**Background**

Science classes want a small car that each pupil builds in a lesson or two and then runs in the sun. The product is a solar-powered belt-drive car, sold as a kit. The buyer makes school building systems. Its shop has a toolroom, injection moulding, extrusion, sheet and wire work, wood routing, die cutting, printing and packing. Its suppliers cover motors, solar cells, electronics, rubber, springs, fasteners and plating.

**Goals**

- Run on sunlight alone, from 5.5 V and 1 W in full sun.
- Start from rest on a smooth, level floor in half of full sun, and reach at least 0.8 m/s in full sun.
- Stay within a lane 1 m wide over 3 m, without steering.
- Keep the drive in view and within reach of a finger while the car is complete.
- Let pupils from ten years up build it with one cross-head screwdriver, without soldering or measuring.
- Let a pupil change the belt without tools.
- Let the frame be taken apart and rebuilt with other wheelbases.

**Constraints**

- 20,000 kits a year. This is a cheap product, and cost matters more than finish.
- Fit the school's building system: holes at 5 mm pitch and plain 2 mm wire axles.
- Finished car within 170 x 115 x 80 mm, for the storage trays, and under 110 g.
- Withstand a child's press of 20 N at the middle of either end edge of the solar panel, downward or along the car.
- Survive running into a wall at the speed it reaches in full sun.
- Used dry, on classroom floors and smooth playgrounds.
- Meet toy safety standard EN 71-1. No bare wire end may stick out of the finished car.

The designer's answer:

**What one watt has to do**

The car should weigh about 95 g: 32 g of panel, 19 g of motor, and about 44 g for the rest. I estimate bearing, belt and rolling losses at 0.06 N, still to be tested.

A type 300 solar motor measures 24.4 x 12.8 mm and runs from 1.5 to 6 V. At 2 V it turns 2,200 rpm free and stalls at 1.18 mN m. In full sun the panel's 180 mA gives 1.56 mN m at stall.

**Four to one, on 44 mm wheels**

With a 4:1 reduction, half sun gives 1.56 / 2 x 4 / 22 = 0.14 N at the floor, over twice the losses. At 2:1 it gives 0.07 N, which leaves almost nothing for a sticky start. At 8:1 the large pulley would be as big as the wheel.

The losses load the motor with 0.06 x 22 / 4 = 0.33 mN m. At 2 V it then turns 2,200 x (1 - 0.33 / 1.18) = 1,585 rpm, and the car does 0.9 m/s. At 5.5 V the same sum gives about 3 m/s, which sets the wall case.

The motor lies across the car at axle height, so the belt needs no twist. Its holder is 28.5 mm across. On 30 mm wheels it would clear the floor by 0.75 mm; on 44 mm wheels it clears by 7.75 mm.

**A frame that comes apart but stays square**

A one-piece tray would be square by itself, but could not be rebuilt. I use two perforated angle rails, 150 mm long and 10 x 10 x 2, with two cross strips. The upright flanges stand 40 mm apart and carry the axles, at a 70 mm wheelbase.

One screw at each corner would leave a parallelogram that can rack. The rear strip therefore has a tab along each rail, with a second screw 10 mm from the first. Lugs under both strips set the gap between the rails, so nobody measures it.

The axles run dry in 2.1 mm holes. The 0.1 mm of play over 42 mm lets an axle skew by 0.14 degrees. If only one axle does so, the car drifts about 0.15 m in 3 m. Belt pull and drag tend to seat each axle on the same side of both its holes.

**The panel on two posts**

Eleven cell strips give 7,300 mm² of silicon, so 1 W asks for about 14% efficiency. The panel is 110 x 80 mm.

Low between the wheels, it would hide the drive. I raise it on posts, which leaves 32 mm above the motor holder. A 20 N press 2 mm from the panel's end edge acts 53 mm from the posts, or 1,060 N mm. One 6 mm square ABS post would see about 30 MPa, which it bears, but the joint at its end would not hold. Two posts take 530 N mm each, about 15 MPa.

Each post end slips 4 mm into a square pocket, and a 2.3 x 10 screw clamps it on the floor. I estimate that this joint bears 920 N mm, with the screw 3 mm from the edge over which the post would tip. The rails have no holes at 0 and 5 mm from their middle, so the pocket's walls stay whole. A seat 40 mm long spreads the moment over a foam pad: 530 / (9 x 38² / 6) = 0.24 MPa at its ends. A pad no longer than the seat's 9.4 mm boss would see about 4 MPa and peel.

The panel overhangs both axles, so a press on its edge tips the free car onto its rail ends. As it tips, one axle carries the whole 20 N. That bends the wire by 10 N x 22 mm, or 280 MPa, which drawn C45 steel bears.

**A belt that stalls the motor before it slips**

The band is natural rubber, 1.5 mm square and 36 mm inside when slack. Over pitch diameters of 5.5 and 22 mm, at 42.5 mm centres, it stretches 10% and pulls about 0.4 N a strand.

The small pulley has 158 degrees of wrap. On flat pulleys, at a friction of 0.4, the band would pass 1.1 mN m and rub whenever a child held the car. In 40 degree V grooves it passes 2.0 mN m, above the 1.56 mN m stall. Once the rubber has relaxed by over a fifth, a held car rubs the band after all; how soon that comes is to be tested.

The small pulley bottoms on the motor shaft. The large one has a long hub that stops on the far rail. The grooves then line up within 0.6 mm without measuring.

**Push-on parts for children's hands**

Plain tight bores would make the push depend on every hundredth of a millimetre. I make each bore 2.2 mm, with ribs 0.3 mm wide that close to 1.9. They flatten at about 40 MPa, so at a friction of 0.2 each millimetre of rib holds 0.3 x 40 x 0.2 = 2.4 N.

- Wheel: 6 ribs x 3.7 mm, 53 N.
- Axle pulley: 3 x 3.7 mm, 27 N. That is also 27 mN m, against 6.2 at stall.
- Motor pulley: 3 x 3.2 mm, 23 N.
- Sleeve: 3 x 2.2 mm, 16 N.

The wheel grips hardest because it is the handle by which the axle is drawn out of its pulley. Its hub is closed and covers the wire's end. Two sleeves locate each axle with 1.2 mm of end play, set with a fork on the panel seat.

**Making 20,000 kits**

Drilling two rails would mean 106 holes a kit, so the rails are moulded in ABS, with pins for the holes. They are symmetrical end for end, and one mould serves both sides. The strips, wheels, sleeves, pulleys and motor holder are moulded in PP, which suits ribs that must flatten and still hold. The pulleys need two slides for their grooves.

The panel seats are moulded in ABS. The posts are sawn from extruded ABS with the screw bore already in it. The pads are die-cut foam tape. Both axles are the same wire, cut, chamfered, tumbled and nickel plated.

Motor, panel, belt and screws are bought: eight 2 x 6 screws and four 2.3 x 10.

**One loop of wire**

Red and black leads, 0.9 mm across, run from the motor to a keyed two-pin plug under the panel. The key sets the polarity, so the car runs forwards. The motor's end cap grips the leads by their insulation. The panel limits its own current, so there is no fuse.

**Order of assembly, and the belt change**

1. Push the motor into its holder, and the small pulley on its shaft.
2. Screw a post into each rail, and the holder to the near rail.
3. Close the frame with the rear strip, then the front one.
4. Put a sleeve and a wheel on one end of each axle, about 8 mm apart by eye; 2 mm either way only shifts the axle sideways. Pass the front axle through both rails.
5. Lay the belt over both pulleys, hold the large one against the far rail, and push the rear axle through it.
6. Push the far sleeves home on the fork, then the far wheels.
7. Fit seats, pads, panel and plug.

To change the belt, pull off the far rear wheel and sleeve, and draw the axle out of the far rail by its near wheel. The fork is under the panel by then, so the sleeve goes back by eye. The pads cover the seats' screws, so the panel comes off with its posts, by the two screws under the rails.

**Check against the brief**

- Sunlight alone, 5.5 V and 1 W: met.
- Start in half sun: 0.14 N against an estimated 0.06 N; to be tested.
- 0.8 m/s: 0.9 m/s calculated at only 2 V; to be tested.
- 1 m lane over 3 m: to be tested. With both axles skewed opposite ways the car drifts 2 x 0.15 = 0.3 m, and the lane leaves (1 - 0.1) / 2 = 0.45 m on each side. Unequal wheels and a crooked start have to fit in the 0.15 m between. In 2.2 mm holes it would drift 0.6 m and leave the lane. An axle may bind more easily in 2.1 mm holes, so the start in half sun has to be tested with them.
- Drive in view and reach: met, with 32 mm above the holder.
- One screwdriver, no soldering or measuring: met. Whether ten-year-olds manage the pushes, and the whole build in a lesson or two, is to be tested.
- Belt change without tools: no screw is undone, but a wheel may need 53 N to pull off, which is a lot for a child, and as both wheels grip alike the near one may come off first; to be tested. The far rear wheel needs fewer ribs (four would hold 36 N), which isn't in the model yet.
- Other wheelbases, 5 mm pitch and 2 mm axles: met, except at 0 and 5 mm from a rail's middle, where the post's boss takes the place of the holes, beyond 40 mm, where the wheels would hit the cross strips, and wherever the motor holder sits. A changed rear axle position also changes the belt's length.
- Size: 150 x 100 x 70 mm, met. Mass: about 95 g, met.
- Classroom floors and smooth playgrounds: the holder clears the ground by 7.75 mm; the rolling losses on a playground are to be tested.
- 20 N press: post and axle hold on paper, at 15 MPa where ABS yields at about 40, and 280 where drawn C45 yields above 500. Along the car the press asks less of the posts, 20 x 41 = 820 N mm; the clamped joints, the pads and the panel itself are to be tested.
- Wall at 3 m/s: to be tested, and the weakest point. With 5 mm posts I estimate 900 N mm at the foot of each, and they would start to yield at 850 to 930. The posts are therefore 6 mm square: about 1.7 times as strong, they yield from 1.7 x 850 = 1,450 N mm. Being stiffer they may also draw a harder blow, up to 900 x (6/5)² = 1,300 N mm. The clamped joint bears only 920, so the post then leans on its pocket's walls, which have to stand the blow in the test. Their strength must be worked out before release; if it falls short, the pocket needs thicker walls.
- EN 71-1: to be tested. No bare wire ends: met.
- 20,000 a year: the processes suit it, but 17 mouldings a kit make 340,000 a year, still to be set against the shop's machine hours. Cheapness: not costed.

The grips may lose half their hold as the PP relaxes. The axle pulley would still hold twice its stall torque.

design.py (build123d, millimetres) builds the pieces and their assembly, and ends with product, the parts list, where each made piece names the folder of its shop programs. Its other words: bodies: what moves as one, the first standing still; joins: how the copies of a body hold; joints: a tree, each at 0 in the pose drawn; flexible: thin and springy; couples: gears, screws, belts and cables; rolls: how it runs on the floor; cables: drawn only; order: each copy with the way it comes from, and how far; show: about six seconds of the product at work; along: threaded on before the wire is fixed; in_place: wound, tied or threaded where it sits; yearly: how many are made in a year; spec: the ratings, loads, sizes and flows of such a product; drives: what moves each axis. Part 1 of 2:

FILE: design.py
"""Solar belt-drive car: a school kit in which a solar panel feeds one motor, and a rubber band turns the rear axle."""

import math

from build123d import *


# The building system
PITCH = 5
WALL = 2
DRAFT = 0.5  # degrees, on the rails' walls and on ribs
LEAD_IN = 0.3
ROOT_R = 0.5  # in the mouldings' inside corners
AXLE_D, AXLE_LEN = 2, 90
BEARING_D = 2.1  # an axle runs dry in it, at 0.2 MPa and 0.16 m/s at most
CLEAR_D = 2.3  # for the screws in the strips
SCREW_D, SCREW_LEN, HEAD_D, HEAD_H = 2, 6, 3.8, 1.6
POST_SCREW_D, POST_SCREW_LEN, POST_HEAD_D, POST_HEAD_H = 2.3, 10, 4.4, 1.85
POINT_LEN, RECESS_LEN, RECESS_W, RECESS_DEPTH = 1.6, 2.2, 0.5, 1
PILOT_D = 1.6  # the screws cut their own thread in it

# All that is pushed on a 2 mm shaft is PP, and grips by narrow ribs in a loose bore. The ribs are 0.1 tight and flatten at 40 MPa,
# so the force hardly depends on the bore's scatter: 2.4 N for each mm of rib, which also holds 2.4 mN m.
PRESS_D, RELIEF_D, GRIP_W, GRIP_RIBS = 1.9, 2.2, 0.3, 3
WHEEL_RIBS = 6  # 53 N: a wheel holds better than the pulley and a sleeve, and serves as the axle's handle
BIG_GRIP_LEN = 4  # 27 N, and four times the stalled torque
SMALL_GRIP_LEN = 3.5  # 23 N
SLEEVE_GRIP_LEN = 2.5  # 16 N

# Rails and cross strips
RAIL_LEN, RAIL_SIDE, RAIL_HOLES = 150, 10, 29
RAIL_GAP = 40  # between the upright flanges
BOSS_D, BOSS_H = 4.2, 2.4  # under the top flange, round the strips' screws
EAR_SLACK_D = 2.5  # the holder's second screw passes through it
STRIP_LEN, STRIP_W, STRIP_HOLES = 100, 10, 19
STRIP_R, STRIP_EDGE, STRIP_DRAFT = 1, 0.3, 2
TAB_LEN = 10
STOP_LEN, STOP_T, STOP_H, STOP_PLAY = 2, 1.2, 1.5, 0.1  # lugs under the strips, which the rails lie against
PEG_D = 1.5  # under the rear strip's tabs, in the rails' holes

# Wheels and sleeves
WHEEL_D, RIM_W, RIM_DEPTH, RIM_R = 44, 4.5, 4.5, 1.3
SPOKES, SPOKE_W, SPOKE_T, SPOKE_R = 6, 3, 2.4, 0.8
HUB_D, HUB_IN, HUB_OUT, HUB_R, HUB_DRAFT = 5.6, 3, 2.6, 0.9, 3
HUB_BORE_DEPTH = 4
SLEEVE_D, SLEEVE_LEN, COLLAR_D, COLLAR_T = 4.4, 10, 6, 1.2  # the collar stands out past the rail, for the fingers
END_PLAY = 1.2  # of each axle; the far sleeve is pushed home on the fork of a panel seat, which is so thick

# Belt drive: 22 to 5.5 at the belt's middle, 4 to 1
# The band is 36 inside when slack. Stretched 10%, it pulls 0.4 N a strand and wedges in the V grooves. At a friction of 0.4
# it passes 2.0 mN m, so a held car stalls its motor (1.56 mN m in full sun) and does not rub the band.
# To change it, pull off the far rear wheel and sleeve, and draw the axle out of the far rail by its near wheel. Pushed back,
# the axle sets the pulley in line again, by the hub that meets the far rail. No screw is undone.
BELT_T = 1.5
GROOVE_ANGLE, GROOVE_FLOOR, GROOVE_CLEAR, GROOVE_R = 40, 0.8, 0.7, 0.2  # the band rides clear of the floor
PULLEY_W, PULLEY_HUB_D = 4, 4.6
BIG_D, BIG_SEAT_D = 24, 20.5  # the seat is where the band's inside lies
BIG_RIM_D, BIG_WEB, BIG_DISH = 18, 1.6, 0.4
BIG_CORE_D = 17
SMALL_D, SMALL_SEAT_D = 7.5, 4
BELT_Y = 1.5

# Motor holder
CUP_D, CUP_LEN, CUP_WALL, CUP_DRAFT, CUP_R = 28.5, 16.3, 1.8, 0.6, 0.5
CUP_DEPTH, CUP_HOLE_D = 14.3, 8  # the motor is shut in between this floor and the rail, with 0.3 to spare
RIBS, RIB_ARC, RIB_GRIP_D, RIB_GRIP_LEN = 3, 6, 24.2, 3.8  # 0.2 tight on the type 300 can, once its key is in the notch
RIB_GUIDE_D, RIB_LEN = 24.5, 12  # before that, they only guide it
NOTCH_W, NOTCH_DEPTH, NOTCH_FLARE = 6, 3.8, 0.6
EAR_SPAN, EAR_SHIFT = 8 * PITCH, PITCH / 2  # the rear ear reaches past the post
EAR_W, EAR_BOSS_D, EAR_BOSS_H = 7, 4.2, 4.3
EAR_CORE_X, EAR_CORE_LEN, EAR_CORE_W, EAR_CORE_DEPTH = -17, 5.5, 1.6, 3  # the long ear is cored out from the rail's side

# Motor: a type 300 can, 24.4 x 12.8, with a 2 mm shaft
CAN_D, CAN_LEN, CAN_WALL = 24.4, 12.8, 0.6
NOSE_D, NOSE_H, SHAFT_OUT = 6.5, 1.7, 6
FACE_HOLES, FACE_HOLE_D, FACE_PCD = 6, 1.6, 17
MOTOR_BORE_D = 2.04  # of its two bearings
MAGNET_BORE_D, MAGNET_LEN = 18.6, 7
POLES, CORE_D, CORE_LEN, CORE_Z = 3, 18, 3.5, -5
CORE_HUB_D, ARM_W, SHOE_T, SHOE_GAP = 5, 2.4, 1.2, 2.5
COIL_FROM, COIL_TO, COIL_BUILD = 3.2, 6.6, 1.6
COMM_D, COMM_LEN, COMM_FLANGE_D, COMM_FLANGE_T, COMM_SLOT = 3.6, 2.8, 7.5, 0.5, 0.3
THRUST_D, THRUST_T, THRUST_GAP = 4, 0.3, 0.1
CAP_T, CAP_RIM_H, CAP_BOSS_D, CAP_BOSS_H = 1.2, 3.3, 8.5, 1.2
CAP_PCD, CAP_HOLE_D, CAP_HOLE_ANGLE = 18, 1.6, 60
CAP_STUD_D, CAP_STUD_H, CAP_STUD_ANGLES = 2.4, 0.2, (40, 120)
OUTLET_W, OUTLET_FROM = 5.4, 9
OUTLET_TO, OUTLET_H = 13.5, 2  # it stands out of the can, grips the leads, and is the motor's key in the notch
BRUSH_T, BRUSH_W, BRUSH_TIP, BRUSH_Z, BRUSH_PRELOAD = 0.15, 1.4, 2, -10.2, 0.2
TAG_W, TAG_OUT, TAG_Z = 1, 11, -11.8
LEAD_D = 0.9

# Posts and panel
POST_SIDE, POST_R = 6, 0.4
POST_LEN, POST_BORE_D, POST_CLEAR_D = 40.5, 1.8, 2.5
# Each end of a post slips into a square pocket, and its screw clamps it on the floor. The walls locate it, keep it from
# turning and back it up under a knock.
POCKET_DEPTH, POCKET_FLOOR = 4, 1.5
POCKET_PLAY = 0.2  # at the floor, for the scatter of the extruded post
POCKET_BOSS, POCKET_BEVEL = 8.8, 1.2  # under the rail's top flange
SEAT_LEN, SEAT_W, SEAT_BOSS, SEAT_BEVEL, SEAT_RIB, SEAT_RIB_H = 40, 10, 9.4, 0.7, 1.3, 6
SEAT_WELL_D, SEAT_WELL_DEPTH = 4.8, 2  # for the screw's head
FORK_LEN, FORK_W, FORK_DEPTH = 6, 8, 3.4
PAD_LEN, PAD_W, PAD_T, PAD_R = 38, 9, 1, 1
PANEL_LEN, PANEL_W, PANEL_R = 110, 80, 0.6
BOARD_T, COAT_T, COAT_R = 1.2, 1, 0.9
CELLS, CELL_PITCH, CELL_GAP, CELL_W, CELL_T, CELL_SHIFT = 11, 9, 0.5, 76, 0.3, 2
PAIR_PLACES, SINGLE_PLACE = (-4.5, -2.5, 0.5, 2.5, 4.5), -1  # in pitches from the middle: five pairs of cells, and one alone
RIBBON_W, RIBBON_T = 3.5, 0.1

# Two-pin plug and socket, JST PH, 2.0 pitch
PIN_PITCH, PIN_SIDE, PIN_LEN, PIN_FOOT = 2, 0.5, 3.4, 2.5
SOCKET_W, SOCKET_H, SOCKET_LEN, SOCKET_DEPTH = 7.9, 5.5, 6, 4.6
PLUG_W, PLUG_H, PLUG_LEN, KEY_W, KEY_H = 4.6, 3.7, 6.85, 1.6, 0.8
PLUG_LIP_W, PLUG_LIP_T = 5.8, 1  # the fingers pull it by this
CONTACT_D, CONTACT_LEN, CONTACT_Z, CONTACT_SLIT, CONTACT_TIGHT, CRIMP_LEN = 1.2, 5.7, 0.6, 0.3, 0.05, 2.5
PLUG_PLAY = 0.1
SOCKET_BACK = 10  # from the panel's front edge to the socket's mouth, which faces it

# Places in the car
WHEELBASE = 14 * PITCH
FRONT_X, REAR_X = -WHEELBASE / 2, WHEELBASE / 2
RAIL_X = PITCH  # the middle of the rails, with the posts and the panel over it
MOTOR_X = REAR_X - 8.5 * PITCH
EARS = [EAR_SHIFT + way * EAR_SPAN / 2 for way in (-1, 1)]
SLACK_HOLE_X = MOTOR_X + EARS[1] - RAIL_X
AXLE_Z = WHEEL_D / 2
DECK_Z = AXLE_Z + RAIL_SIDE / 2
HOLE_LINE_Y = (RAIL_GAP + RAIL_SIDE) / 2
SIDES = (-HOLE_LINE_Y, HOLE_LINE_Y)
FRONT_STRIP_SCREWS = [(0, y) for y in SIDES]
REAR_STRIP_SCREWS = [(x, y) for x in (0, -TAB_LEN) for y in SIDES]
STRIP_REACH = (RAIL_HOLES - 1) * PITCH / 2
FRONT_STRIP_X, REAR_STRIP_X = RAIL_X - STRIP_REACH, RAIL_X + STRIP_REACH
WHEEL_Y = AXLE_LEN / 2 + HUB_IN - HUB_BORE_DEPTH
SLEEVE_Y = RAIL_GAP / 2 + WALL + END_PLAY / 2
MOTOR_Y = CUP_DEPTH - RAIL_GAP / 2
BIG_HUB_END = (RAIL_GAP - END_PLAY) / 2 - BELT_Y  # from the groove; it has the same play to the far rail as a sleeve
SMALL_BORE_FLOOR = BELT_Y - MOTOR_Y - SHAFT_OUT  # from the groove to the shaft's end
POCKET_SIDE = POST_SIDE + POCKET_PLAY
POST_Z = DECK_Z - POCKET_DEPTH
SEAT_DROP = SEAT_WELL_DEPTH + POCKET_FLOOR
SEAT_H = SEAT_DROP + POCKET_DEPTH
PAD_Z = POST_Z + POST_LEN + SEAT_DROP
SOCKET_X = RAIL_X - PANEL_LEN / 2 + SOCKET_BACK
PANEL_Z = PAD_Z + PAD_T
TOP_Z = PANEL_Z + BOARD_T + COAT_T
BRUSH_X = (COMM_D + BRUSH_T) / 2 - BRUSH_PRELOAD
COMM_Z = CORE_Z - CORE_LEN / 2 - COIL_BUILD
RATIO = (BIG_SEAT_D + BELT_T) / (SMALL_SEAT_D + BELT_T)
SPOKES_FRONT_NEAR, SPOKES_FRONT_FAR, SPOKES_REAR = 2, 20, -14

ON_BASE = (Align.CENTER, Align.CENTER, Align.MIN)
UNDER_TOP = (Align.CENTER, Align.CENTER, Align.MAX)
FROM_FOOT = (Align.CENTER, Align.MIN)
FROM_AXIS = (Align.MIN, Align.CENTER)


def lean(height, degrees):
    """How far a drafted wall leans over its height."""
    return height * math.tan(math.radians(degrees))


def rims(part, d):
    """The circular edges of that diameter."""
    return part.edges().filter_by(GeomType.CIRCLE).filter_by(lambda edge: abs(2 * edge.radius - d) < 0.001)


def ribbed_bore(depth, grip_len, ribs=GRIP_RIBS):
    """The room for a 2 mm shaft, from its mouth at z = 0. The ribs begin at the mouth, with a lead-in."""
    with BuildPart() as bore:
        Cylinder(RELIEF_D / 2, depth, align=ON_BASE)
        with BuildSketch():
            with PolarLocations(0, ribs):
                Rectangle(RELIEF_D, GRIP_W, align=FROM_AXIS)
            Circle(PRESS_D / 2, mode=Mode.SUBTRACT)
        extrude(amount=grip_len, mode=Mode.SUBTRACT)
        Cone(PRESS_D / 2 + LEAD_IN, PRESS_D / 2, LEAD_IN, align=ON_BASE)
    return bore.part


def post_pocket():
    """The room for a post's end, from its floor at z = 0, with a lead-in at its mouth."""
    with BuildPart() as pocket:
        with BuildSketch():
            RectangleRounded(POCKET_SIDE, POCKET_SIDE, POST_R)
        extrude(amount=POCKET_DEPTH - LEAD_IN, taper=-DRAFT)
        extrude(pocket.faces().sort_by(Axis.Z)[-1], LEAD_IN, taper=-45)
    return pocket.part


def make_rail():
    """Perforated angle, the same end for end. Its top is z = 0 and its inboard face y = 0."""
    slope = lean(RAIL_SIDE / 2, DRAFT)
    holes = [(way * n * PITCH, 0) for n in range(2, RAIL_HOLES // 2 + 1) for way in (-1, 1)]  # the post's boss takes the middle three places
    with BuildPart() as rail:
        with BuildSketch(Plane.YZ) as section:
            Polygon((0, 0), (0, -RAIL_SIDE), (WALL - slope, -RAIL_SIDE), (WALL + lean(RAIL_SIDE / 2 - WALL, DRAFT), -WALL),
                    (RAIL_SIDE - lean(WALL, DRAFT), -WALL), (RAIL_SIDE, 0), align=None)
            fillet(section.vertices().sort_by_distance((WALL, -WALL, 0))[0], ROOT_R)
        extrude(amount=RAIL_LEN / 2, both=True)
        draft(rail.faces().filter_by(Axis.X), Plane.XY, -DRAFT)
        # Bearing holes in the upright flange; those that take an axle have a lead-in
        with Locations(Plane.XZ * Location((0, -RAIL_SIDE / 2))):
            with Locations(holes):
                Hole(BEARING_D / 2)
            with Locations([(way * (x - RAIL_X), 0) for x in (FRONT_X, REAR_X) for way in (-1, 1)]):
                CounterSinkHole(BEARING_D / 2, BEARING_D / 2 + LEAD_IN, counter_sink_angle=90)
            with GridLocations(2 * SLACK_HOLE_X, 0, 2, 1):
                Hole(EAR_SLACK_D / 2)
        # Bosses give the strips' screws two diameters of thread, and cover their points
        with BuildSketch(Plane.XY.offset(-WALL)):
            with Locations([(way * (STRIP_REACH - x), RAIL_SIDE / 2) for x in (0, TAB_LEN) for way in (-1, 1)]):
                Circle(BOSS_D / 2)
                Rectangle(BOSS_D, RAIL_SIDE / 2 - WALL + LEAD_IN, align=(Align.CENTER, Align.MAX))
        extrude(amount=-BOSS_H, taper=STRIP_DRAFT)
        # The post stands in a pocket, in a boss under the middle of the flange
        with BuildSketch(Plane.XY.offset(-WALL)):
            with Locations((0, (RAIL_SIDE + POCKET_BOSS) / 2)):
                Rectangle(POCKET_BOSS, (RAIL_SIDE + POCKET_BOSS) / 2 - WALL + LEAD_IN / 2, align=(Align.CENTER, Align.MAX))
        extrude(amount=WALL - POCKET_DEPTH - POCKET_FLOOR, taper=2 * DRAFT)
        underside = -POCKET_DEPTH - POCKET_FLOOR
        chamfer(rail.edges().filter_by(Axis.X).sort_by_distance((0, RAIL_SIDE, underside - WALL))[0], POCKET_BEVEL)
        # Pilot holes in the top flange, and one in the middle that lets the post's screw through the pocket's floor
        with Locations((0, RAIL_SIDE / 2, 0)):
            with Locations(holes):
                Hole(PILOT_D / 2)
            Hole(POST_CLEAR_D / 2)
            with Locations((0, 0, -POCKET_DEPTH)):
                add(post_pocket(), mode=Mode.SUBTRACT)
    return rail.part


def strip_blank(tabs):
    """Strip along y, on z = 0, with tabs that point to -x at these places."""
    with BuildPart() as blank:
        with BuildSketch() as outline:
            Rectangle(STRIP_W, STRIP_LEN)
            for y in tabs:
                with Locations((-(STRIP_W + TAB_LEN) / 2, y)):
                    Rectangle(TAB_LEN, STRIP_W)
            fillet(outline.vertices(), STRIP_R)
        extrude(amount=WALL, taper=STRIP_DRAFT)
        fillet(blank.edges().group_by(Axis.Z)[-1], STRIP_EDGE)
        # Two stops at each rail set the gap between the rails
        with BuildSketch():
            with GridLocations(PITCH, RAIL_GAP - 2 * STOP_PLAY - STOP_T, 2, 2):
                Rectangle(STOP_LEN, STOP_T)
        extrude(amount=-STOP_H, taper=HUB_DRAFT)
        tips = blank.edges().group_by(Axis.Z)[0].group_by(Axis.Y)
        chamfer(tips[0] + tips[-1], LEAD_IN)
    return blank.part


def make_front_strip():
    """Perforated like the rails' tops; the two holes over the rails let the screws through."""
    with BuildPart() as strip:
        add(strip_blank([]))
        with GridLocations(0, PITCH, 1, STRIP_HOLES):
            Hole(PILOT_D / 2)
        with Locations(FRONT_STRIP_SCREWS):
            Hole(CLEAR_D / 2)
    return strip.part


def make_rear_strip():
    """Its tabs take a second screw in each rail, and so keep the frame square."""
    with BuildPart() as strip:
        add(strip_blank(SIDES))
        with Locations(REAR_STRIP_SCREWS):
            Hole(CLEAR_D / 2)
        # A peg between each pair of screws holds the rail in its place until they are in
        with BuildSketch():
            with Locations([(-PITCH, y) for y in SIDES]):
                Circle(PEG_D / 2)
        pegs = extrude(amount=-STOP_H, taper=STRIP_DRAFT)
        chamfer(pegs.edges().group_by(Axis.Z)[0], LEAD_IN)
    return strip.part


def make_wheel():
    """Six-spoked wheel about z, with the closed end of its hub toward +z."""
    rim_middle = (WHEEL_D - RIM_DEPTH) / 2
    with BuildPart() as wheel:
        with BuildSketch(Plane.XZ) as hub:
            Polygon((0, -HUB_IN), (HUB_D / 2 - lean(HUB_IN, HUB_DRAFT), -HUB_IN), (HUB_D / 2, 0),
                    (HUB_D / 2 - lean(HUB_OUT, HUB_DRAFT), HUB_OUT), (0, HUB_OUT), align=None)
            fillet(hub.vertices().group_by(Axis.Y)[-1].sort_by(Axis.X)[-1], HUB_R)
            with Locations((rim_middle, 0)):
                RectangleRounded(RIM_DEPTH, RIM_W, RIM_R)
        revolve(axis=Axis.Z)
        with BuildSketch(*[Plane.YZ.rotated((0, 0, k * 360 / SPOKES)).offset(HUB_D / 4) for k in range(SPOKES)]):
            RectangleRounded(SPOKE_W, SPOKE_T, SPOKE_R)
        extrude(amount=rim_middle - HUB_D / 4)
        # The axle is pressed in until it meets the floor of the bore
        with Locations((0, 0, -HUB_IN)):
            add(ribbed_bore(HUB_BORE_DEPTH, HUB_BORE_DEPTH, WHEEL_RIBS), mode=Mode.SUBTRACT)
    return wheel.part


def axle_wire():
    """Plain cut wire along z, about its middle; the same for both axles."""
    with BuildPart() as axle:
        Cylinder(AXLE_D / 2, AXLE_LEN)
        chamfer(rims(axle, AXLE_D), LEAD_IN)
    return axle.part


def make_front_axle():
    return axle_wire()


def make_rear_axle():
    return axle_wire()


def make_sleeve():
    """It locates an axle beside a rail. Its nose, z = 0, faces the rail."""
    with BuildPart() as sleeve:
        with BuildSketch(Plane.XY.offset(SLEEVE_LEN)):
            Circle(SLEEVE_D / 2)
        extrude(amount=-SLEEVE_LEN, taper=DRAFT)
        chamfer(sleeve.edges().group_by(Axis.Z)[0], LEAD_IN)
        with Locations((0, 0, SLEEVE_LEN)):
            Cylinder(COLLAR_D / 2, COLLAR_T, align=UNDER_TOP)
        fillet(sleeve.faces().filter_by(Plane.XY).sort_by(Axis.Z)[1].edges(), LEAD_IN)
        add(ribbed_bore(SLEEVE_LEN, SLEEVE_GRIP_LEN), mode=Mode.SUBTRACT)
    return sleeve.part


def groove_floor_d(seat_d):
    return seat_d - 2 * GROOVE_CLEAR


def groove(outer_d, seat_d):
    """Section of a V groove about z = 0. Its flanks pinch the band's inner edges by 0.1 each."""
    floor_r = groove_floor_d(seat_d) / 2
    mouth = GROOVE_FLOOR / 2 + lean(outer_d / 2 - floor_r, GROOVE_ANGLE / 2)
    with BuildSketch(Plane.XZ) as section:
        Polygon((floor_r, -GROOVE_FLOOR / 2), (outer_d / 2, -mouth), (outer_d / 2, mouth), (floor_r, GROOVE_FLOOR / 2), align=None)
        fillet(section.vertices().group_by(Axis.X)[0], GROOVE_R)
    return section.sketch


def make_axle_pulley():
    """About z, with its groove at z = 0. The face toward -z is dished a little.

    The other is cored out, and carries a long hub that stops on the far rail with the grooves in line
    """
    face, web = -PULLEY_W / 2, -PULLEY_W / 2 + BIG_DISH
    hub_r, rim_r, core_r = PULLEY_HUB_D / 2, BIG_RIM_D / 2, BIG_CORE_D / 2
    with BuildPart() as pulley:
        with BuildSketch(Plane.XZ) as section:
            Polygon((0, face), (hub_r - BIG_DISH, face), (hub_r, web), (rim_r - BIG_DISH, web), (rim_r, face), (BIG_D / 2, face),
                    (BIG_D / 2, -face), (core_r, -face), (core_r - lean(PULLEY_W, HUB_DRAFT), web + BIG_WEB), (hub_r, web + BIG_WEB),
                    (hub_r - lean(BIG_HUB_END, DRAFT), BIG_HUB_END), (0, BIG_HUB_END), align=None)
            fillet(section.vertices().filter_by_position(Axis.Y, web, web + BIG_WEB), ROOT_R)
        revolve(axis=Axis.Z)
        revolve(groove(BIG_D, BIG_SEAT_D), Axis.Z, mode=Mode.SUBTRACT)
        with Locations((0, 0, face)):
            add(ribbed_bore(BIG_HUB_END - face, BIG_GRIP_LEN), mode=Mode.SUBTRACT)
        # Past the ribs the bore opens by its draft
        with BuildSketch(Plane.XY.offset(PULLEY_W)):
            Circle(RELIEF_D / 2)
        extrude(amount=BIG_HUB_END - PULLEY_W, taper=-DRAFT, mode=Mode.SUBTRACT)
    return pulley.part


def make_motor_pulley():
    """About z, with its groove at z = 0 and its hub toward +z. The shaft meets the floor of the bore with the grooves in line."""
    hub_end = SMALL_BORE_FLOOR + SMALL_GRIP_LEN
    with BuildPart() as pulley:
        Cylinder(SMALL_D / 2, PULLEY_W)
        with BuildSketch():
            Circle(PULLEY_HUB_D / 2)
        extrude(amount=hub_end, taper=2 * DRAFT)
        fillet(pulley.faces().filter_by(Plane.XY).sort_by(Axis.Z)[1].inner_wires()[0].edges(), LEAD_IN)
        revolve(groove(SMALL_D, SMALL_SEAT_D), Axis.Z, mode=Mode.SUBTRACT)
        with Locations(Plane.YX.offset(-hub_end)):
            add(ribbed_bore(SMALL_GRIP_LEN, SMALL_GRIP_LEN), mode=Mode.SUBTRACT)
    return pulley.part


def notch_section():
    """The holder's notch, flared at the mouth so that it leads the motor's key in."""
    side, end = NOTCH_W / 2, NOTCH_W / 2 - lean(NOTCH_DEPTH - NOTCH_FLARE, HUB_DRAFT)
    with BuildSketch(Plane.XZ) as section:
        Polygon((0, 0), (side + NOTCH_FLARE, 0), (side, NOTCH_FLARE), (end, NOTCH_DEPTH), (0, NOTCH_DEPTH), align=None)
        mirror(about=Plane.YZ)
    return section.sketch


def make_motor_holder():
    """Cup with two ears. Its mouth, z = 0, lies on the rail, which shuts the motor in; +y is up and +x to the front."""
    bore_r = CUP_D / 2 - CUP_WALL
    with BuildPart() as holder:
        # Ears, with bosses for two screws from the rail
        with BuildSketch():
            with Locations((-EAR_SHIFT, 0)):
                SlotCenterToCenter(EAR_SPAN, EAR_W)
        extrude(amount=WALL, taper=STRIP_DRAFT)
        with BuildSketch(Plane.XY.offset(WALL)):
            with Locations((-EAR_SHIFT, 0)):
                SlotCenterToCenter(EAR_SPAN, EAR_BOSS_D)
        extrude(amount=EAR_BOSS_H - WALL, taper=STRIP_DRAFT)
        fillet(holder.faces().filter_by(Plane.XY).sort_by(Axis.Z)[1].inner_wires()[0].edges(), ROOT_R)
        # The cup
        with BuildSketch():
            Circle(CUP_D / 2)
        extrude(amount=CUP_LEN, taper=CUP_DRAFT)
        outside = holder.faces().sort_by(SortBy.AREA)[-1]
        ear_roots = outside.edges().filter_by_position(Axis.Z, ROOT_R, EAR_BOSS_H + ROOT_R)
        fillet(ear_roots, ROOT_R)
        fillet(holder.edges().group_by(Axis.Z)[-1], CUP_R)
        with BuildSketch(Plane.XY.offset(EAR_BOSS_H)):
            with Locations([(-x, 0) for x in EARS]):
                Circle(PILOT_D / 2)
        extrude(amount=-EAR_BOSS_H, taper=-CUP_DRAFT, mode=Mode.SUBTRACT)
        with BuildSketch():
            with Locations((EAR_CORE_X, 0)):
                SlotOverall(EAR_CORE_LEN, EAR_CORE_W)
        extrude(amount=EAR_CORE_DEPTH, taper=STRIP_DRAFT, mode=Mode.SUBTRACT)
        # The motor's room, and the hole for its nose, each with a lead-in
        with BuildSketch(Plane.XZ) as room:
            Polygon((0, 0), (bore_r + LEAD_IN, 0), (bore_r, LEAD_IN), (bore_r - lean(CUP_DEPTH, CUP_DRAFT), CUP_DEPTH),
                    (CUP_HOLE_D / 2 + LEAD_IN, CUP_DEPTH), (CUP_HOLE_D / 2, CUP_DEPTH + LEAD_IN), (CUP_HOLE_D / 2, CUP_LEN),
                    (0, CUP_LEN), align=None)
            fillet(room.vertices().sort_by_distance((bore_r, CUP_DEPTH, 0))[0], ROOT_R)
        revolve(axis=Axis.Z, mode=Mode.SUBTRACT)
        # Ribs that guide the can and then grip it, with a ramp before each stretch
        with BuildSketch(*[Plane.XZ.rotated((0, 0, k * 360 / RIBS - 90 - RIB_ARC / 2)) for k in range(RIBS)]):
            Polygon((bore_r + LEAD_IN, LEAD_IN), (bore_r + LEAD_IN, CUP_DEPTH), (RIB_GRIP_D / 2, CUP_DEPTH),
                    (RIB_GRIP_D / 2, CUP_DEPTH - RIB_GRIP_LEN), (RIB_GUIDE_D / 2, CUP_DEPTH - RIB_GRIP_LEN - 2 * LEAD_IN),
                    (RIB_GUIDE_D / 2 + lean(RIB_LEN - RIB_GRIP_LEN, DRAFT), CUP_DEPTH - RIB_LEN), align=None)
        revolve(axis=Axis.Z, revolution_arc=RIB_ARC)
        # The notch takes the block in which the leads leave the motor, and so clocks it
        extrude(notch_section(), CUP_D, (0, 1, 0), mode=Mode.SUBTRACT)
    return holder.part


def make_post():
    """Square bar with a bore for a screw at each end."""
    with BuildPart() as post:
        with BuildSketch():
            RectangleRounded(POST_SIDE, POST_SIDE, POST_R)
            Circle(POST_BORE_D / 2, mode=Mode.SUBTRACT)
        extrude(amount=POST_LEN)
    return post.part


def make_panel_seat():
    """It caps a post, and gives the pad a face long enough not to peel. Its top is z = 0"""
    with BuildPart() as seat:
        with BuildSketch() as ribs:
            Rectangle(SEAT_BOSS, SEAT_BOSS)
            with GridLocations(0, SEAT_BOSS - SEAT_RIB, 1, 2):
                Rectangle(SEAT_LEN - 2 * WALL, SEAT_RIB)
            fillet(ribs.vertices().filter_by_position(Axis.X, -SEAT_BOSS, SEAT_BOSS), ROOT_R)
        extrude(amount=-SEAT_H, taper=DRAFT)
        with BuildSketch(Plane.XZ):
            Polygon((0, 0), (0, -SEAT_H), (SEAT_BOSS / 2, -SEAT_H), (SEAT_BOSS / 2 + ROOT_R, -SEAT_RIB_H), (SEAT_LEN / 2, -WALL),
                    (SEAT_LEN / 2, 0), align=None)
            mirror(about=Plane.YZ)
        extrude(amount=SEAT_W, both=True, mode=Mode.INTERSECT)
        with BuildSketch(Plane.YZ) as bevels:
            Rectangle(SEAT_BOSS, 2 * SEAT_H)
            chamfer(bevels.vertices(), SEAT_BEVEL)
        extrude(amount=SEAT_LEN, both=True, mode=Mode.INTERSECT)
        with BuildSketch():
            RectangleRounded(SEAT_LEN, SEAT_W, STRIP_R)
        extrude(amount=-WALL, taper=STRIP_DRAFT)
        # Before the seat is fitted, this fork is the feeler between a rail and a sleeve
        with BuildSketch():
            with Locations((-SEAT_LEN / 2, 0)):
                RectangleRounded(2 * FORK_LEN, FORK_W, STRIP_R)
            with Locations((-SEAT_LEN / 2 - FORK_LEN, 0)):
                SlotOverall(2 * FORK_DEPTH, RELIEF_D, mode=Mode.SUBTRACT)
        extrude(amount=-END_PLAY, taper=STRIP_DRAFT)
        with Locations(Plane.YX.offset(SEAT_DROP)):
            add(post_pocket(), mode=Mode.SUBTRACT)
        CounterBoreHole(POST_CLEAR_D / 2, SEAT_WELL_D / 2, SEAT_WELL_DEPTH)
    return seat.part


def make_pad():
    """Foam, adhesive on both faces."""
    with BuildPart() as pad:
        with BuildSketch():
            RectangleRounded(PAD_LEN, PAD_W, PAD_R)
        extrude(amount=PAD_T)
    return pad.part


def make_belt():
    """The band as it is stretched, round the motor's pulley at the origin and the axle's on +x."""
    span = REAR_X - MOTOR_X
    with BuildPart() as belt:
        with BuildSketch():
            for out, mode in ((BELT_T, Mode.ADD), (0, Mode.SUBTRACT)):
                small, big = SMALL_SEAT_D / 2 + out, BIG_SEAT_D / 2 + out
                back = (big - small) / span
                up = math.sqrt(1 - back ** 2)
                with BuildLine():
                    top = Line((-small * back, small * up), (span - big * back, big * up))
                    bottom = mirror(top, Plane.XZ)
                    ThreePointArc(top @ 0, (-small, 0), bottom @ 0)
                    ThreePointArc(top @ 1, (span + big, 0), bottom @ 1)
                make_face(mode=mode)
        extrude(amount=BELT_T / 2, both=True)
    return belt.part


def tapping_screw(d, length, head_d, head_h):
    """Pan head, cross recess, thread-forming."""
    with BuildPart() as screw:
        Cylinder(head_d / 2, head_h, align=ON_BASE)
        fillet(screw.edges().group_by(Axis.Z)[-1], head_h / 2)
        Cylinder(d / 2, length, align=UNDER_TOP)
        chamfer(screw.edges().group_by(Axis.Z)[0], POINT_LEN, POINT_LEN / 2,
                reference=screw.faces().filter_by(GeomType.CYLINDER).sort_by(Axis.Z)[0])
        with BuildSketch(Plane.XY.offset(head_h)):
            Rectangle(RECESS_LEN, RECESS_W)
            Rectangle(RECESS_W, RECESS_LEN)
        extrude(amount=-RECESS_DEPTH, mode=Mode.SUBTRACT)
    return screw.part


def make_screw():
    return tapping_screw(SCREW_D, SCREW_LEN, HEAD_D, HEAD_H)


def make_post_screw():
    return tapping_screw(POST_SCREW_D, POST_SCREW_LEN, POST_HEAD_D, POST_HEAD_H)


# The bought motor. Its front face is z = 0, its shaft points to +z and its leads leave toward +y.
def make_motor_can():
    with BuildPart() as can:
        Cylinder(CAN_D / 2, CAN_LEN, align=UNDER_TOP)
        fillet(can.edges().group_by(Axis.Z)[-1], CAN_WALL)
        Cylinder(NOSE_D / 2, NOSE_H, align=ON_BASE)
        chamfer(can.edges().group_by(Axis.Z)[-1], LEAD_IN)
        with Locations((0, 0, -CAN_WALL)):
            Cylinder(CAN_D / 2 - CAN_WALL, CAN_LEN, align=UNDER_TOP, mode=Mode.SUBTRACT)
            Cylinder(NOSE_D / 2 - CAN_WALL, NOSE_H, align=ON_BASE, mode=Mode.SUBTRACT)
        Hole(AXLE_D / 2 + LEAD_IN)
        with PolarLocations(FACE_PCD / 2, FACE_HOLES):
            Hole(FACE_HOLE_D / 2)
        with Locations((0, CAN_D / 2, -CAN_LEN)):
            Box(OUTLET_W, CAN_D / 2, CAP_RIM_H, align=ON_BASE, mode=Mode.SUBTRACT)
    return can.part


def ring(outer_d, bore_d, length):
    with BuildPart() as plain:
        Cylinder(outer_d / 2, length, align=ON_BASE)
        Hole(bore_d / 2)
    return plain.part


def make_motor_bush():
    return ring(NOSE_D - 2 * CAN_WALL, MOTOR_BORE_D, NOSE_H)


def make_motor_magnet():
    return ring(CAN_D - 2 * CAN_WALL, MAGNET_BORE_D, MAGNET_LEN)


def make_motor_thrust_washer():
    return ring(THRUST_D, AXLE_D, THRUST_T)


def make_motor_brush():
    """A leaf that lies on the commutator; its tail is the tag for a lead."""
    with BuildPart() as brush:
        with BuildSketch(Plane.YZ):
            with Locations((-BRUSH_TIP, BRUSH_Z)):
                Rectangle(BRUSH_TIP + OUTLET_FROM + TAG_W, BRUSH_W, align=FROM_AXIS)
            with Locations((OUTLET_FROM, TAG_Z)):
                Rectangle(TAG_W, BRUSH_Z - TAG_Z, align=(Align.MIN, Align.MIN))
                Rectangle(TAG_OUT - OUTLET_FROM, TAG_W, align=FROM_AXIS)
        extrude(amount=BRUSH_T / 2, both=True)
    return brush.part


def make_motor_end_cap():
    """It carries the rear bearing, and the brushes in a block that fills the can's slot. The leads are soldered within that block."""
    cap_r = CAN_D / 2 - CAN_WALL
    back = Plane.XY.offset(-CAN_LEN)
    with BuildPart() as cap:
        with BuildSketch(back):
            Circle(cap_r)
        extrude(amount=CAP_RIM_H)
        with BuildSketch(back.offset(CAP_T)):
            Circle(cap_r - CAP_T)
        extrude(amount=CAP_RIM_H, mode=Mode.SUBTRACT)
        with BuildSketch(back):
            with Locations((0, OUTLET_FROM)):
                Rectangle(OUTLET_W, CAN_D, align=FROM_FOOT)
            Circle(CAN_D / 2, mode=Mode.INTERSECT)
        extrude(amount=CAP_RIM_H)
        # The outlet grips the leads by their insulation, so that no pull reaches the tags
        with BuildSketch(back):
            with Locations((0, OUTLET_FROM)):
                Rectangle(OUTLET_W, OUTLET_TO - OUTLET_FROM, align=FROM_FOOT)
        extrude(amount=OUTLET_H)
        with Locations(Plane.ZX.offset(OUTLET_TO) * Location((TAG_Z, 0))), GridLocations(0, 2 * BRUSH_X, 1, 2):
            Hole(LEAD_D / 2, OUTLET_TO - TAG_OUT)
        with BuildSketch(back):
            Circle(CAP_BOSS_D / 2)
        extrude(amount=-CAP_BOSS_H)
        fillet(cap.edges().group_by(Axis.Z)[0], CAP_BOSS_H / 2)
        with BuildSketch(back):
            for angle in CAP_STUD_ANGLES:
                with PolarLocations(CAP_PCD / 2, 2, angle):
                    Circle(CAP_STUD_D / 2)
        extrude(amount=-CAP_STUD_H)
        with PolarLocations(CAP_PCD / 2, 2, CAP_HOLE_ANGLE):
            Hole(CAP_HOLE_D / 2)
        with Locations(back.offset(CAP_T)):
            Hole(MOTOR_BORE_D / 2, CAP_T + CAP_BOSS_H / 2)
        with GridLocations(2 * BRUSH_X, 0, 2, 1):
            add(make_motor_brush(), mode=Mode.SUBTRACT)
    return cap.part


def make_motor_shaft():
    with BuildPart() as shaft:
        with Locations((0, 0, SHAFT_OUT)):
            Cylinder(AXLE_D / 2, SHAFT_OUT + CAN_LEN + LEAD_IN, align=UNDER_TOP)
        chamfer(rims(shaft, AXLE_D), LEAD_IN)
    return shaft.part


def make_motor_core():
    """The stack of three-pole laminations."""
    with BuildPart() as core:
        with BuildSketch(Plane.XY.offset(CORE_Z)):
            Circle(CORE_D / 2)
            Circle(CORE_D / 2 - SHOE_T, mode=Mode.SUBTRACT)
            with PolarLocations(0, POLES, 180 / POLES):
                Rectangle(CORE_D, SHOE_GAP, align=FROM_AXIS, mode=Mode.SUBTRACT)
            with PolarLocations(0, POLES):
                Rectangle((CORE_D - SHOE_T) / 2, ARM_W, align=FROM_AXIS)
            Circle(CORE_HUB_D / 2)
            Circle(AXLE_D / 2, mode=Mode.SUBTRACT)
        extrude(amount=CORE_LEN / 2, both=True)
    return core.part


def make_motor_coil():
    """The winding on the pole that points to +x."""
    with BuildPart() as coil:
        with BuildSketch(Plane.YZ.offset(COIL_FROM)):
            with Locations((0, CORE_Z)):
                RectangleRounded(ARM_W + 2 * COIL_BUILD, CORE_LEN + 2 * COIL_BUILD, COIL_BUILD)
                Rectangle(ARM_W, CORE_LEN, mode=Mode.SUBTRACT)
        extrude(amount=COIL_TO - COIL_FROM)
    return coil.part


def make_motor_commutator():
    with BuildPart() as commutator:
        with Locations((0, 0, COMM_Z)):
            Cylinder(COMM_D / 2, COMM_LEN, align=UNDER_TOP)
            with PolarLocations(COMM_D / 2, POLES, 90 / POLES):
                Box(2 * COMM_SLOT, COMM_SLOT, COMM_LEN, align=UNDER_TOP, mode=Mode.SUBTRACT)
            Cylinder(COMM_FLANGE_D / 2, COMM_FLANGE_T, align=UNDER_TOP)
            Hole(AXLE_D / 2)
    return commutator.part


# The bought panel. Its back is z = 0.
def make_panel_board():
    with BuildPart() as board:
        with BuildSketch():
            RectangleRounded(PANEL_LEN, PANEL_W, PANEL_R)
        extrude(amount=BOARD_T)
    return board.part


def cell_strips(count):
    """Shingled strips of silicon, with their face at z = 0 and a seat for the ribbon."""
    with BuildPart() as cells:
        Box(count * CELL_PITCH - CELL_GAP, CELL_W, CELL_T, align=UNDER_TOP)
        Box(count * CELL_PITCH, RIBBON_W, RIBBON_T, align=UNDER_TOP, mode=Mode.SUBTRACT)
    return cells.part


def make_panel_cell():
    return cell_strips(1)


def make_panel_cell_pair():
    return cell_strips(2)


def make_panel_ribbon():
    """The masked ribbon that links the cells in series."""
    with BuildPart() as ribbon:
        Box(CELLS * CELL_PITCH - CELL_GAP, RIBBON_W, RIBBON_T, align=UNDER_TOP)
    return ribbon.part


def make_panel_coat():
    """The epoxy in which the cells are bedded, with its face at z = 0. It rounds off at the board's edge."""
    with BuildPart() as coat:
        Box(PANEL_LEN, PANEL_W, COAT_T, align=UNDER_TOP)
        fillet(coat.edges().group_by(Axis.Z)[-1], COAT_R)
        with BuildSketch():
            RectangleRounded(PANEL_LEN, PANEL_W, PANEL_R)
        extrude(amount=-COAT_T, mode=Mode.INTERSECT)
        with Locations((CELL_SHIFT, 0, 0)):
            with Locations([(place * CELL_PITCH, 0) for place in PAIR_PLACES]):
                add(make_panel_cell_pair(), mode=Mode.SUBTRACT)
            with Locations((SINGLE_PLACE * CELL_PITCH, 0)):
                add(make_panel_cell(), mode=Mode.SUBTRACT)
            add(make_panel_ribbon(), mode=Mode.SUBTRACT)
    return coat.part


def plug_section(play=0):
    """The keyed outline of the plug, across z."""
    with BuildSketch() as section:
        Rectangle(PLUG_W + play, PLUG_H + play)
        with Locations((0, -PLUG_H / 2)):
            Rectangle(KEY_W + play, 2 * KEY_H + play)
    return section.sketch


def make_panel_socket():
    """Its mouth is z = 0 and faces +z; its +y side lies on the panel's back."""
    with BuildPart() as socket:
        Box(SOCKET_W, SOCKET_H, SOCKET_LEN, align=UNDER_TOP)
        extrude(plug_section(PLUG_PLAY), -SOCKET_DEPTH, mode=Mode.SUBTRACT)
        with Locations((0, -SOCKET_H / 2, 0)):
            Box(KEY_W + PLUG_PLAY, 2 * KEY_H, SOCKET_DEPTH, align=UNDER_TOP, mode=Mode.SUBTRACT)
        with GridLocations(PIN_PITCH, 0, 2, 1):
            Hole(PIN_SIDE / 2)
    return socket.part


def make_panel_terminal():
    """A pin of the socket, with the leg that is soldered to its pad on the panel's back."""
    with BuildPart() as terminal:
        with BuildSketch(Plane.YZ):
            with Locations((-PIN_SIDE / 2, -SOCKET_LEN)):
                Rectangle((SOCKET_H + PIN_SIDE) / 2, PIN_SIDE, align=(Align.MIN, Align.MAX))
            with Locations((SOCKET_H / 2, -SOCKET_LEN)):
                Rectangle(PIN_SIDE, PIN_FOOT, align=Align.MAX)
        extrude(amount=PIN_SIDE / 2, both=True)
        with BuildSketch(Plane.XY.offset(-SOCKET_LEN)):
            Circle(PIN_SIDE / 2)
        extrude(amount=SOCKET_LEN - SOCKET_DEPTH + PIN_LEN)
    return terminal.part


def make_plug():
    """Its nose is z = 0, and the leads leave toward +z."""
    with BuildPart() as plug:
        extrude(plug_section(), PLUG_LEN)
        chamfer(plug.edges().group_by(Axis.Z)[0], LEAD_IN)
        with Locations((0, 0, PLUG_LEN)):
            Box(PLUG_LIP_W, PLUG_H, PLUG_LIP_T, align=UNDER_TOP)
            with GridLocations(PIN_PITCH, 0, 2, 1):
                CounterBoreHole((PIN_SIDE + PLUG_PLAY) / 2, CONTACT_D / 2, PLUG_LEN - CONTACT_Z)
    return plug.part


def make_plug_contact():
    """Two sprung leaves, from z = 0, close on a pin; its other end is crimped on a lead."""
    with BuildPart() as contact:
        Cylinder(CONTACT_D / 2, CONTACT_LEN, align=ON_BASE)
        with Locations((0, 0, CONTACT_LEN)):
            CounterBoreHole((PIN_SIDE - CONTACT_TIGHT) / 2, LEAD_D / 2, CRIMP_LEN)
        Box(CONTACT_D, CONTACT_SLIT, PIN_LEN - CONTACT_Z, align=ON_BASE, mode=Mode.SUBTRACT)
    return contact.part


def near(x, y, z=AXLE_Z, turn=0):
    """A piece's +z points across the car to the motor's side."""
    return Location((x, y, z), (90, 0, turn))


def far(x, y, z=AXLE_Z, turn=0):
    """A piece's +z points across the car, away from the motor's side."""
    return Location((x, y, z), (-90, 0, turn))

MOTOR = far(MOTOR_X, MOTOR_Y, turn=180)
CELL_FIELD = Location((RAIL_X + CELL_SHIFT, 0, TOP_Z))
PLUG_Z = PANEL_Z - SOCKET_H / 2
SOCKET = Location((SOCKET_X, 0, PLUG_Z), (90, -90, 0))  # its mouth faces the front
PINS = (-PIN_PITCH / 2, PIN_PITCH / 2)

if __name__ == "__main__":
    rail, wheel, sleeve, post, pad, screw = make_rail(), make_wheel(), make_sleeve(), make_post(), make_pad(), make_screw()
    brush, coil, washer, contact = make_motor_brush(), make_motor_coil(), make_motor_thrust_washer(), make_plug_contact()
    pair, terminal, seat, post_screw = make_panel_cell_pair(), make_panel_terminal(), make_panel_seat(), make_post_screw()
    assembly = Compound(children=[
        Location((RAIL_X, -RAIL_GAP / 2, DECK_Z), (0, 0, 180)) * rail,  # Rail-1
        Location((RAIL_X, RAIL_GAP / 2, DECK_Z)) * rail,  # Rail-2
        Location((FRONT_STRIP_X, 0, DECK_Z)) * make_front_strip(),  # Front strip-1
        Location((REAR_STRIP_X, 0, DECK_Z)) * make_rear_strip(),  # Rear strip-1
        *[Location((FRONT_STRIP_X + x, y, DECK_Z + WALL)) * screw for x, y in FRONT_STRIP_SCREWS],  # Screw
        *[Location((REAR_STRIP_X + x, y, DECK_Z + WALL)) * screw for x, y in REAR_STRIP_SCREWS],  # Screw
        *[near(MOTOR_X + x, -RAIL_GAP / 2 - WALL) * screw for x in EARS],  # Screw
        far(FRONT_X, 0) * make_front_axle(),  # Front axle-1
        far(REAR_X, 0) * make_rear_axle(),  # Rear axle-1
        near(FRONT_X, -WHEEL_Y, turn=SPOKES_FRONT_NEAR) * wheel,  # Wheel-1
        far(FRONT_X, WHEEL_Y, turn=SPOKES_FRONT_FAR) * wheel,  # Wheel-2
        near(REAR_X, -WHEEL_Y, turn=SPOKES_REAR) * wheel,  # Wheel-3
        far(REAR_X, WHEEL_Y, turn=-SPOKES_REAR) * wheel,  # Wheel-4
        *[place * sleeve for x in (FRONT_X, REAR_X) for place in (near(x, -SLEEVE_Y), far(x, SLEEVE_Y))],  # Sleeve
        far(REAR_X, BELT_Y) * make_axle_pulley(),  # Axle pulley-1
        near(MOTOR_X, BELT_Y) * make_motor_pulley(),  # Motor pulley-1
        far(MOTOR_X, BELT_Y) * make_belt(),  # Belt-1
        far(MOTOR_X, -RAIL_GAP / 2, turn=180) * make_motor_holder(),  # Motor holder-1
        MOTOR * make_motor_can(),  # Motor can-1
        MOTOR * Location((0, 0, -CAN_WALL)) * make_motor_bush(),  # Motor bush-1
        MOTOR * Location((0, 0, CORE_Z - MAGNET_LEN / 2)) * make_motor_magnet(),  # Motor magnet-1
        MOTOR * make_motor_end_cap(),  # Motor end cap-1
        *[MOTOR * Location((x, 0, 0)) * brush for x in (-BRUSH_X, BRUSH_X)],  # Motor brush
        MOTOR * make_motor_shaft(),  # Motor shaft-1
        MOTOR * make_motor_core(),  # Motor core-1
        *[MOTOR * place * coil for place in PolarLocations(0, POLES)],  # Motor coil
        MOTOR * make_motor_commutator(),  # Motor commutator-1
        *[MOTOR * Location((0, 0, z)) * washer for z in (-CAN_WALL - THRUST_GAP - THRUST_T, COMM_Z - COMM_LEN - THRUST_T)],  # Motor thrust washer
        *[Location((RAIL_X, y, POST_Z)) * post for y in SIDES],  # Post
        *[Location((RAIL_X, y, PAD_Z)) * seat for y in SIDES],  # Panel seat
        *[Location((RAIL_X, y, POST_Z - POCKET_FLOOR), (180, 0, 0)) * post_screw for y in SIDES],  # Post screw
        *[Location((RAIL_X, y, PAD_Z - SEAT_WELL_DEPTH)) * post_screw for y in SIDES],  # Post screw
        *[Location((RAIL_X, y, PAD_Z)) * pad for y in SIDES],  # Pad
        Location((RAIL_X, 0, PANEL_Z)) * make_panel_board(),  # Panel board-1
        Location((RAIL_X, 0, TOP_Z)) * make_panel_coat(),  # Panel coat-1
        *[CELL_FIELD * Location((place * CELL_PITCH, 0, 0)) * pair for place in PAIR_PLACES],  # Panel cell pair
        CELL_FIELD * Location((SINGLE_PLACE * CELL_PITCH, 0, 0)) * make_panel_cell(),  # Panel cell-1
        CELL_FIELD * make_panel_ribbon(),  # Panel ribbon-1
        SOCKET * make_panel_socket(),  # Panel socket-1
        *[SOCKET * Location((x, 0, 0)) * terminal for x in PINS],  # Panel terminal
        SOCKET * Location((0, 0, -SOCKET_DEPTH)) * make_plug(),  # Plug-1
        *[SOCKET * Location((x, 0, CONTACT_Z - SOCKET_DEPTH)) * contact for x in PINS],  # Plug contact
    ])


def copies(name, *numbers):
    return [f"{name}-{n}" for n in numbers]


def made(folder, material, finish):
    return {"folder": folder, "material": material, "finish": finish}


def bought(unit, material, finish, grams):
    return {"bought": unit, "material": material, "finish": finish, "grams": grams}


MOTOR_UNIT = "solar motor type 300, brushed DC 1.5 to 6 V 0.5 W, 24.4 x 12.8, shaft 2 x 6, with its plug lead fitted"
PLUG_UNIT = "JST PH plug lead, keyed, 2 A: housing PHR-2 with two contacts SPH-002T crimped on 28 AWG wires"
PANEL_UNIT = "epoxy solar panel 110 x 80, 5.5 V 1 W, with PH socket"
STATOR = ["Motor can-1", "Motor bush-1", "Motor magnet-1", "Motor end cap-1", *copies("Motor brush", 1, 2)]
ROTOR = ["Motor shaft-1", "Motor core-1", "Motor commutator-1", *copies("Motor coil", 1, 2, 3), *copies("Motor thrust washer", 1, 2)]
POTTED = ["Panel board-1", *copies("Panel cell pair", 1, 2, 3, 4, 5), "Panel cell-1", "Panel ribbon-1"]
MOTOR_RATED, MOTOR_STALL, MOTOR_RPM = 0.00027, 0.00118, 2200  # N m and free speed, at its nominal 2 V
SUN_STALL = 0.00156  # N m, on the panel's whole 180 mA
HAND_N = 20  # a child's press on the panel
TAG_Y, TAG_TOP, OUTLET_TOP = MOTOR_Y + TAG_Z, AXLE_Z + TAG_OUT, AXLE_Z + OUTLET_TO
PLUG_TAIL_X, CRIMP_X = SOCKET_X + SOCKET_DEPTH - PLUG_LEN, SOCKET_X + SOCKET_DEPTH - CONTACT_Z - CONTACT_LEN + CRIMP_LEN
UP, DOWN, NEAR, FAR, AHEAD, BACK = [0, 0, 1], [0, 0, -1], [0, -1, 0], [0, 1, 0], [-1, 0, 0], [1, 0, 0]

product = {
    "name": "Solar belt-drive car",
    "yearly": 20000,
    "pieces": {
        "Rail": made("rail", "ABS", "#2b2c33 plastic"),
        "Front strip": made("front_strip", "PP", "#f7d130 plastic"),
        "Rear strip": made("rear_strip", "PP", "#f7d130 plastic"),
        "Wheel": made("wheel", "PP", "#ecebf0 plastic"),
        "Front axle": made("axle", "steel C45", "nickel"),
        "Rear axle": made("axle", "steel C45", "nickel"),
        "Sleeve": made("sleeve", "PP", "#ecebf0 plastic"),
        "Axle pulley": made("axle_pulley", "PP", "#e3ddd4 plastic"),
        "Motor pulley": made("motor_pulley", "PP", "#e3ddd4 plastic"),
        "Motor holder": made("motor_holder", "PP", "#e3bf38 plastic"),
        "Post": made("post", "ABS", "#ecebf0 plastic"),
        "Panel seat": made("panel_seat", "ABS", "#ecebf0 plastic"),
        "Pad": made("pad", "foam", "white foam"),  # PE foam tape with acrylic adhesive
        "Screw": {"bought": "TAPPING 2x6", "finish": "nickel"},
        "Post screw": {"bought": "TAPPING 2.3x10", "finish": "blackened steel"},
        "Belt": bought("rubber drive belt 36 x 1.5 x 1.5, 50 Shore A", "rubber NR", "#e09a28 rubber", 0.3),
        "Motor can": bought(MOTOR_UNIT, "steel DC01", "zinc steel", 6.3),
        "Motor bush": bought(MOTOR_UNIT, "sintered bronze", "brass", 0.3),
        "Motor magnet": bought(MOTOR_UNIT, "ferrite", "#333333 plastic", 5.2),
        "Motor end cap": bought(MOTOR_UNIT, "PA6-GF30", "#4b4c52 plastic", 1.2),
        "Motor brush": {**bought(MOTOR_UNIT, "phosphor bronze", "bronze", 0.03), "flexible": True},
        "Motor shaft": bought(MOTOR_UNIT, "stainless steel 420", "steel", 0.6),
        "Motor core": bought(MOTOR_UNIT, "electrical steel M400-50A", "steel", 2.9),
        "Motor coil": bought(MOTOR_UNIT, "copper", "copper", 0.7),
        "Motor commutator": bought(MOTOR_UNIT, "copper", "copper", 0.2),
        "Motor thrust washer": bought(MOTOR_UNIT, "PA6", "white plastic", 0.01),
        "Panel board": bought(PANEL_UNIT, "FR4", "#1d1e24 plastic", 19.5),
        "Panel cell pair": bought(PANEL_UNIT, "silicon", "#36384a plastic", 0.9),
        "Panel cell": bought(PANEL_UNIT, "silicon", "#36384a plastic", 0.45),
        "Panel ribbon": bought(PANEL_UNIT, "copper", "#292a32 paint", 0.2),
        "Panel coat": bought(PANEL_UNIT, "epoxy", "#292a32 plastic", 7.5),
        "Panel socket": bought(PANEL_UNIT, "PA6", "#ece6d6 plastic", 0.2),
        "Panel terminal": bought(PANEL_UNIT, "brass C260", "tin", 0.02),
        "Plug": bought(PLUG_UNIT, "PA6", "white plastic", 0.1),
        "Plug contact": {**bought(PLUG_UNIT, "phosphor bronze", "tin", 0.02), "flexible": True},
    },
    "bodies": {
        "frame": ["Rail-1"],
        "front axle": ["Front axle-1", *copies("Wheel", 1, 2), *copies("Sleeve", 1, 2)],
        "rear axle": ["Rear axle-1", "Axle pulley-1", *copies("Wheel", 3, 4), *copies("Sleeve", 3, 4)],
        "rotor": [*ROTOR, "Motor pulley-1"],
    },
    "joins": [
        *[[copy, "Front axle-1", "press"] for copy in copies("Wheel", 1, 2) + copies("Sleeve", 1, 2)],
        *[[copy, "Rear axle-1", "press"] for copy in copies("Wheel", 3, 4) + copies("Sleeve", 3, 4) + ["Axle pulley-1"]],
        ["Motor pulley-1", "Motor shaft-1", "press"],
        ["Motor can-1", "Motor holder-1", "press"],  # on three ribs; its key in the notch and the rail behind it hold it too
        ["Plug-1", "Panel socket-1", "press"],  # a slip fit, held by its sprung contacts and a friction lock
        *[[f"Plug contact-{n}", f"Panel terminal-{n}", "press"] for n in (1, 2)],
        *[[f"Pad-{n}", other, "glue"] for n in (1, 2) for other in (f"Panel seat-{n}", "Panel board-1")],
        # Within the bought panel
        *[[copy, "Panel board-1", "solder"] for copy in copies("Panel terminal", 1, 2)],
        *[["Panel coat-1", copy, "glue"] for copy in POTTED],
    ],
    "joints": [
        {"name": "rear axle", "type": "hinge", "on": "frame", "moves": "rear axle", "at": [REAR_X, 0, AXLE_Z], "axis": NEAR},
        {"name": "front axle", "type": "hinge", "on": "frame", "moves": "front axle", "at": [FRONT_X, 0, AXLE_Z], "axis": NEAR},
        {"name": "motor shaft", "type": "hinge", "on": "frame", "moves": "rotor", "at": [MOTOR_X, MOTOR_Y, AXLE_Z], "axis": NEAR},
    ],
    "couples": [{"follows": "motor shaft", "drive": "rear axle", "between": ["Motor pulley-1", "Axle pulley-1"], "belt": "Belt-1"}],
    # Rated at the motor's nominal 2 V. Nothing controls it: in full sun it runs up to three times as fast
    "drives": [{"joint": "rear axle", "by": ["Motor can-1", "Motor shaft-1"], "rated": MOTOR_RATED * RATIO, "peak": MOTOR_STALL * RATIO,
                "speed": MOTOR_RPM / RATIO * 6, "brake": False}],
    "rolls": {"along": [-1, 0, 0], "driven_by": "rear axle",
              "wheels": [["front axle", "Wheel-1"], ["front axle", "Wheel-2"], ["rear axle", "Wheel-3"], ["rear axle", "Wheel-4"]]},
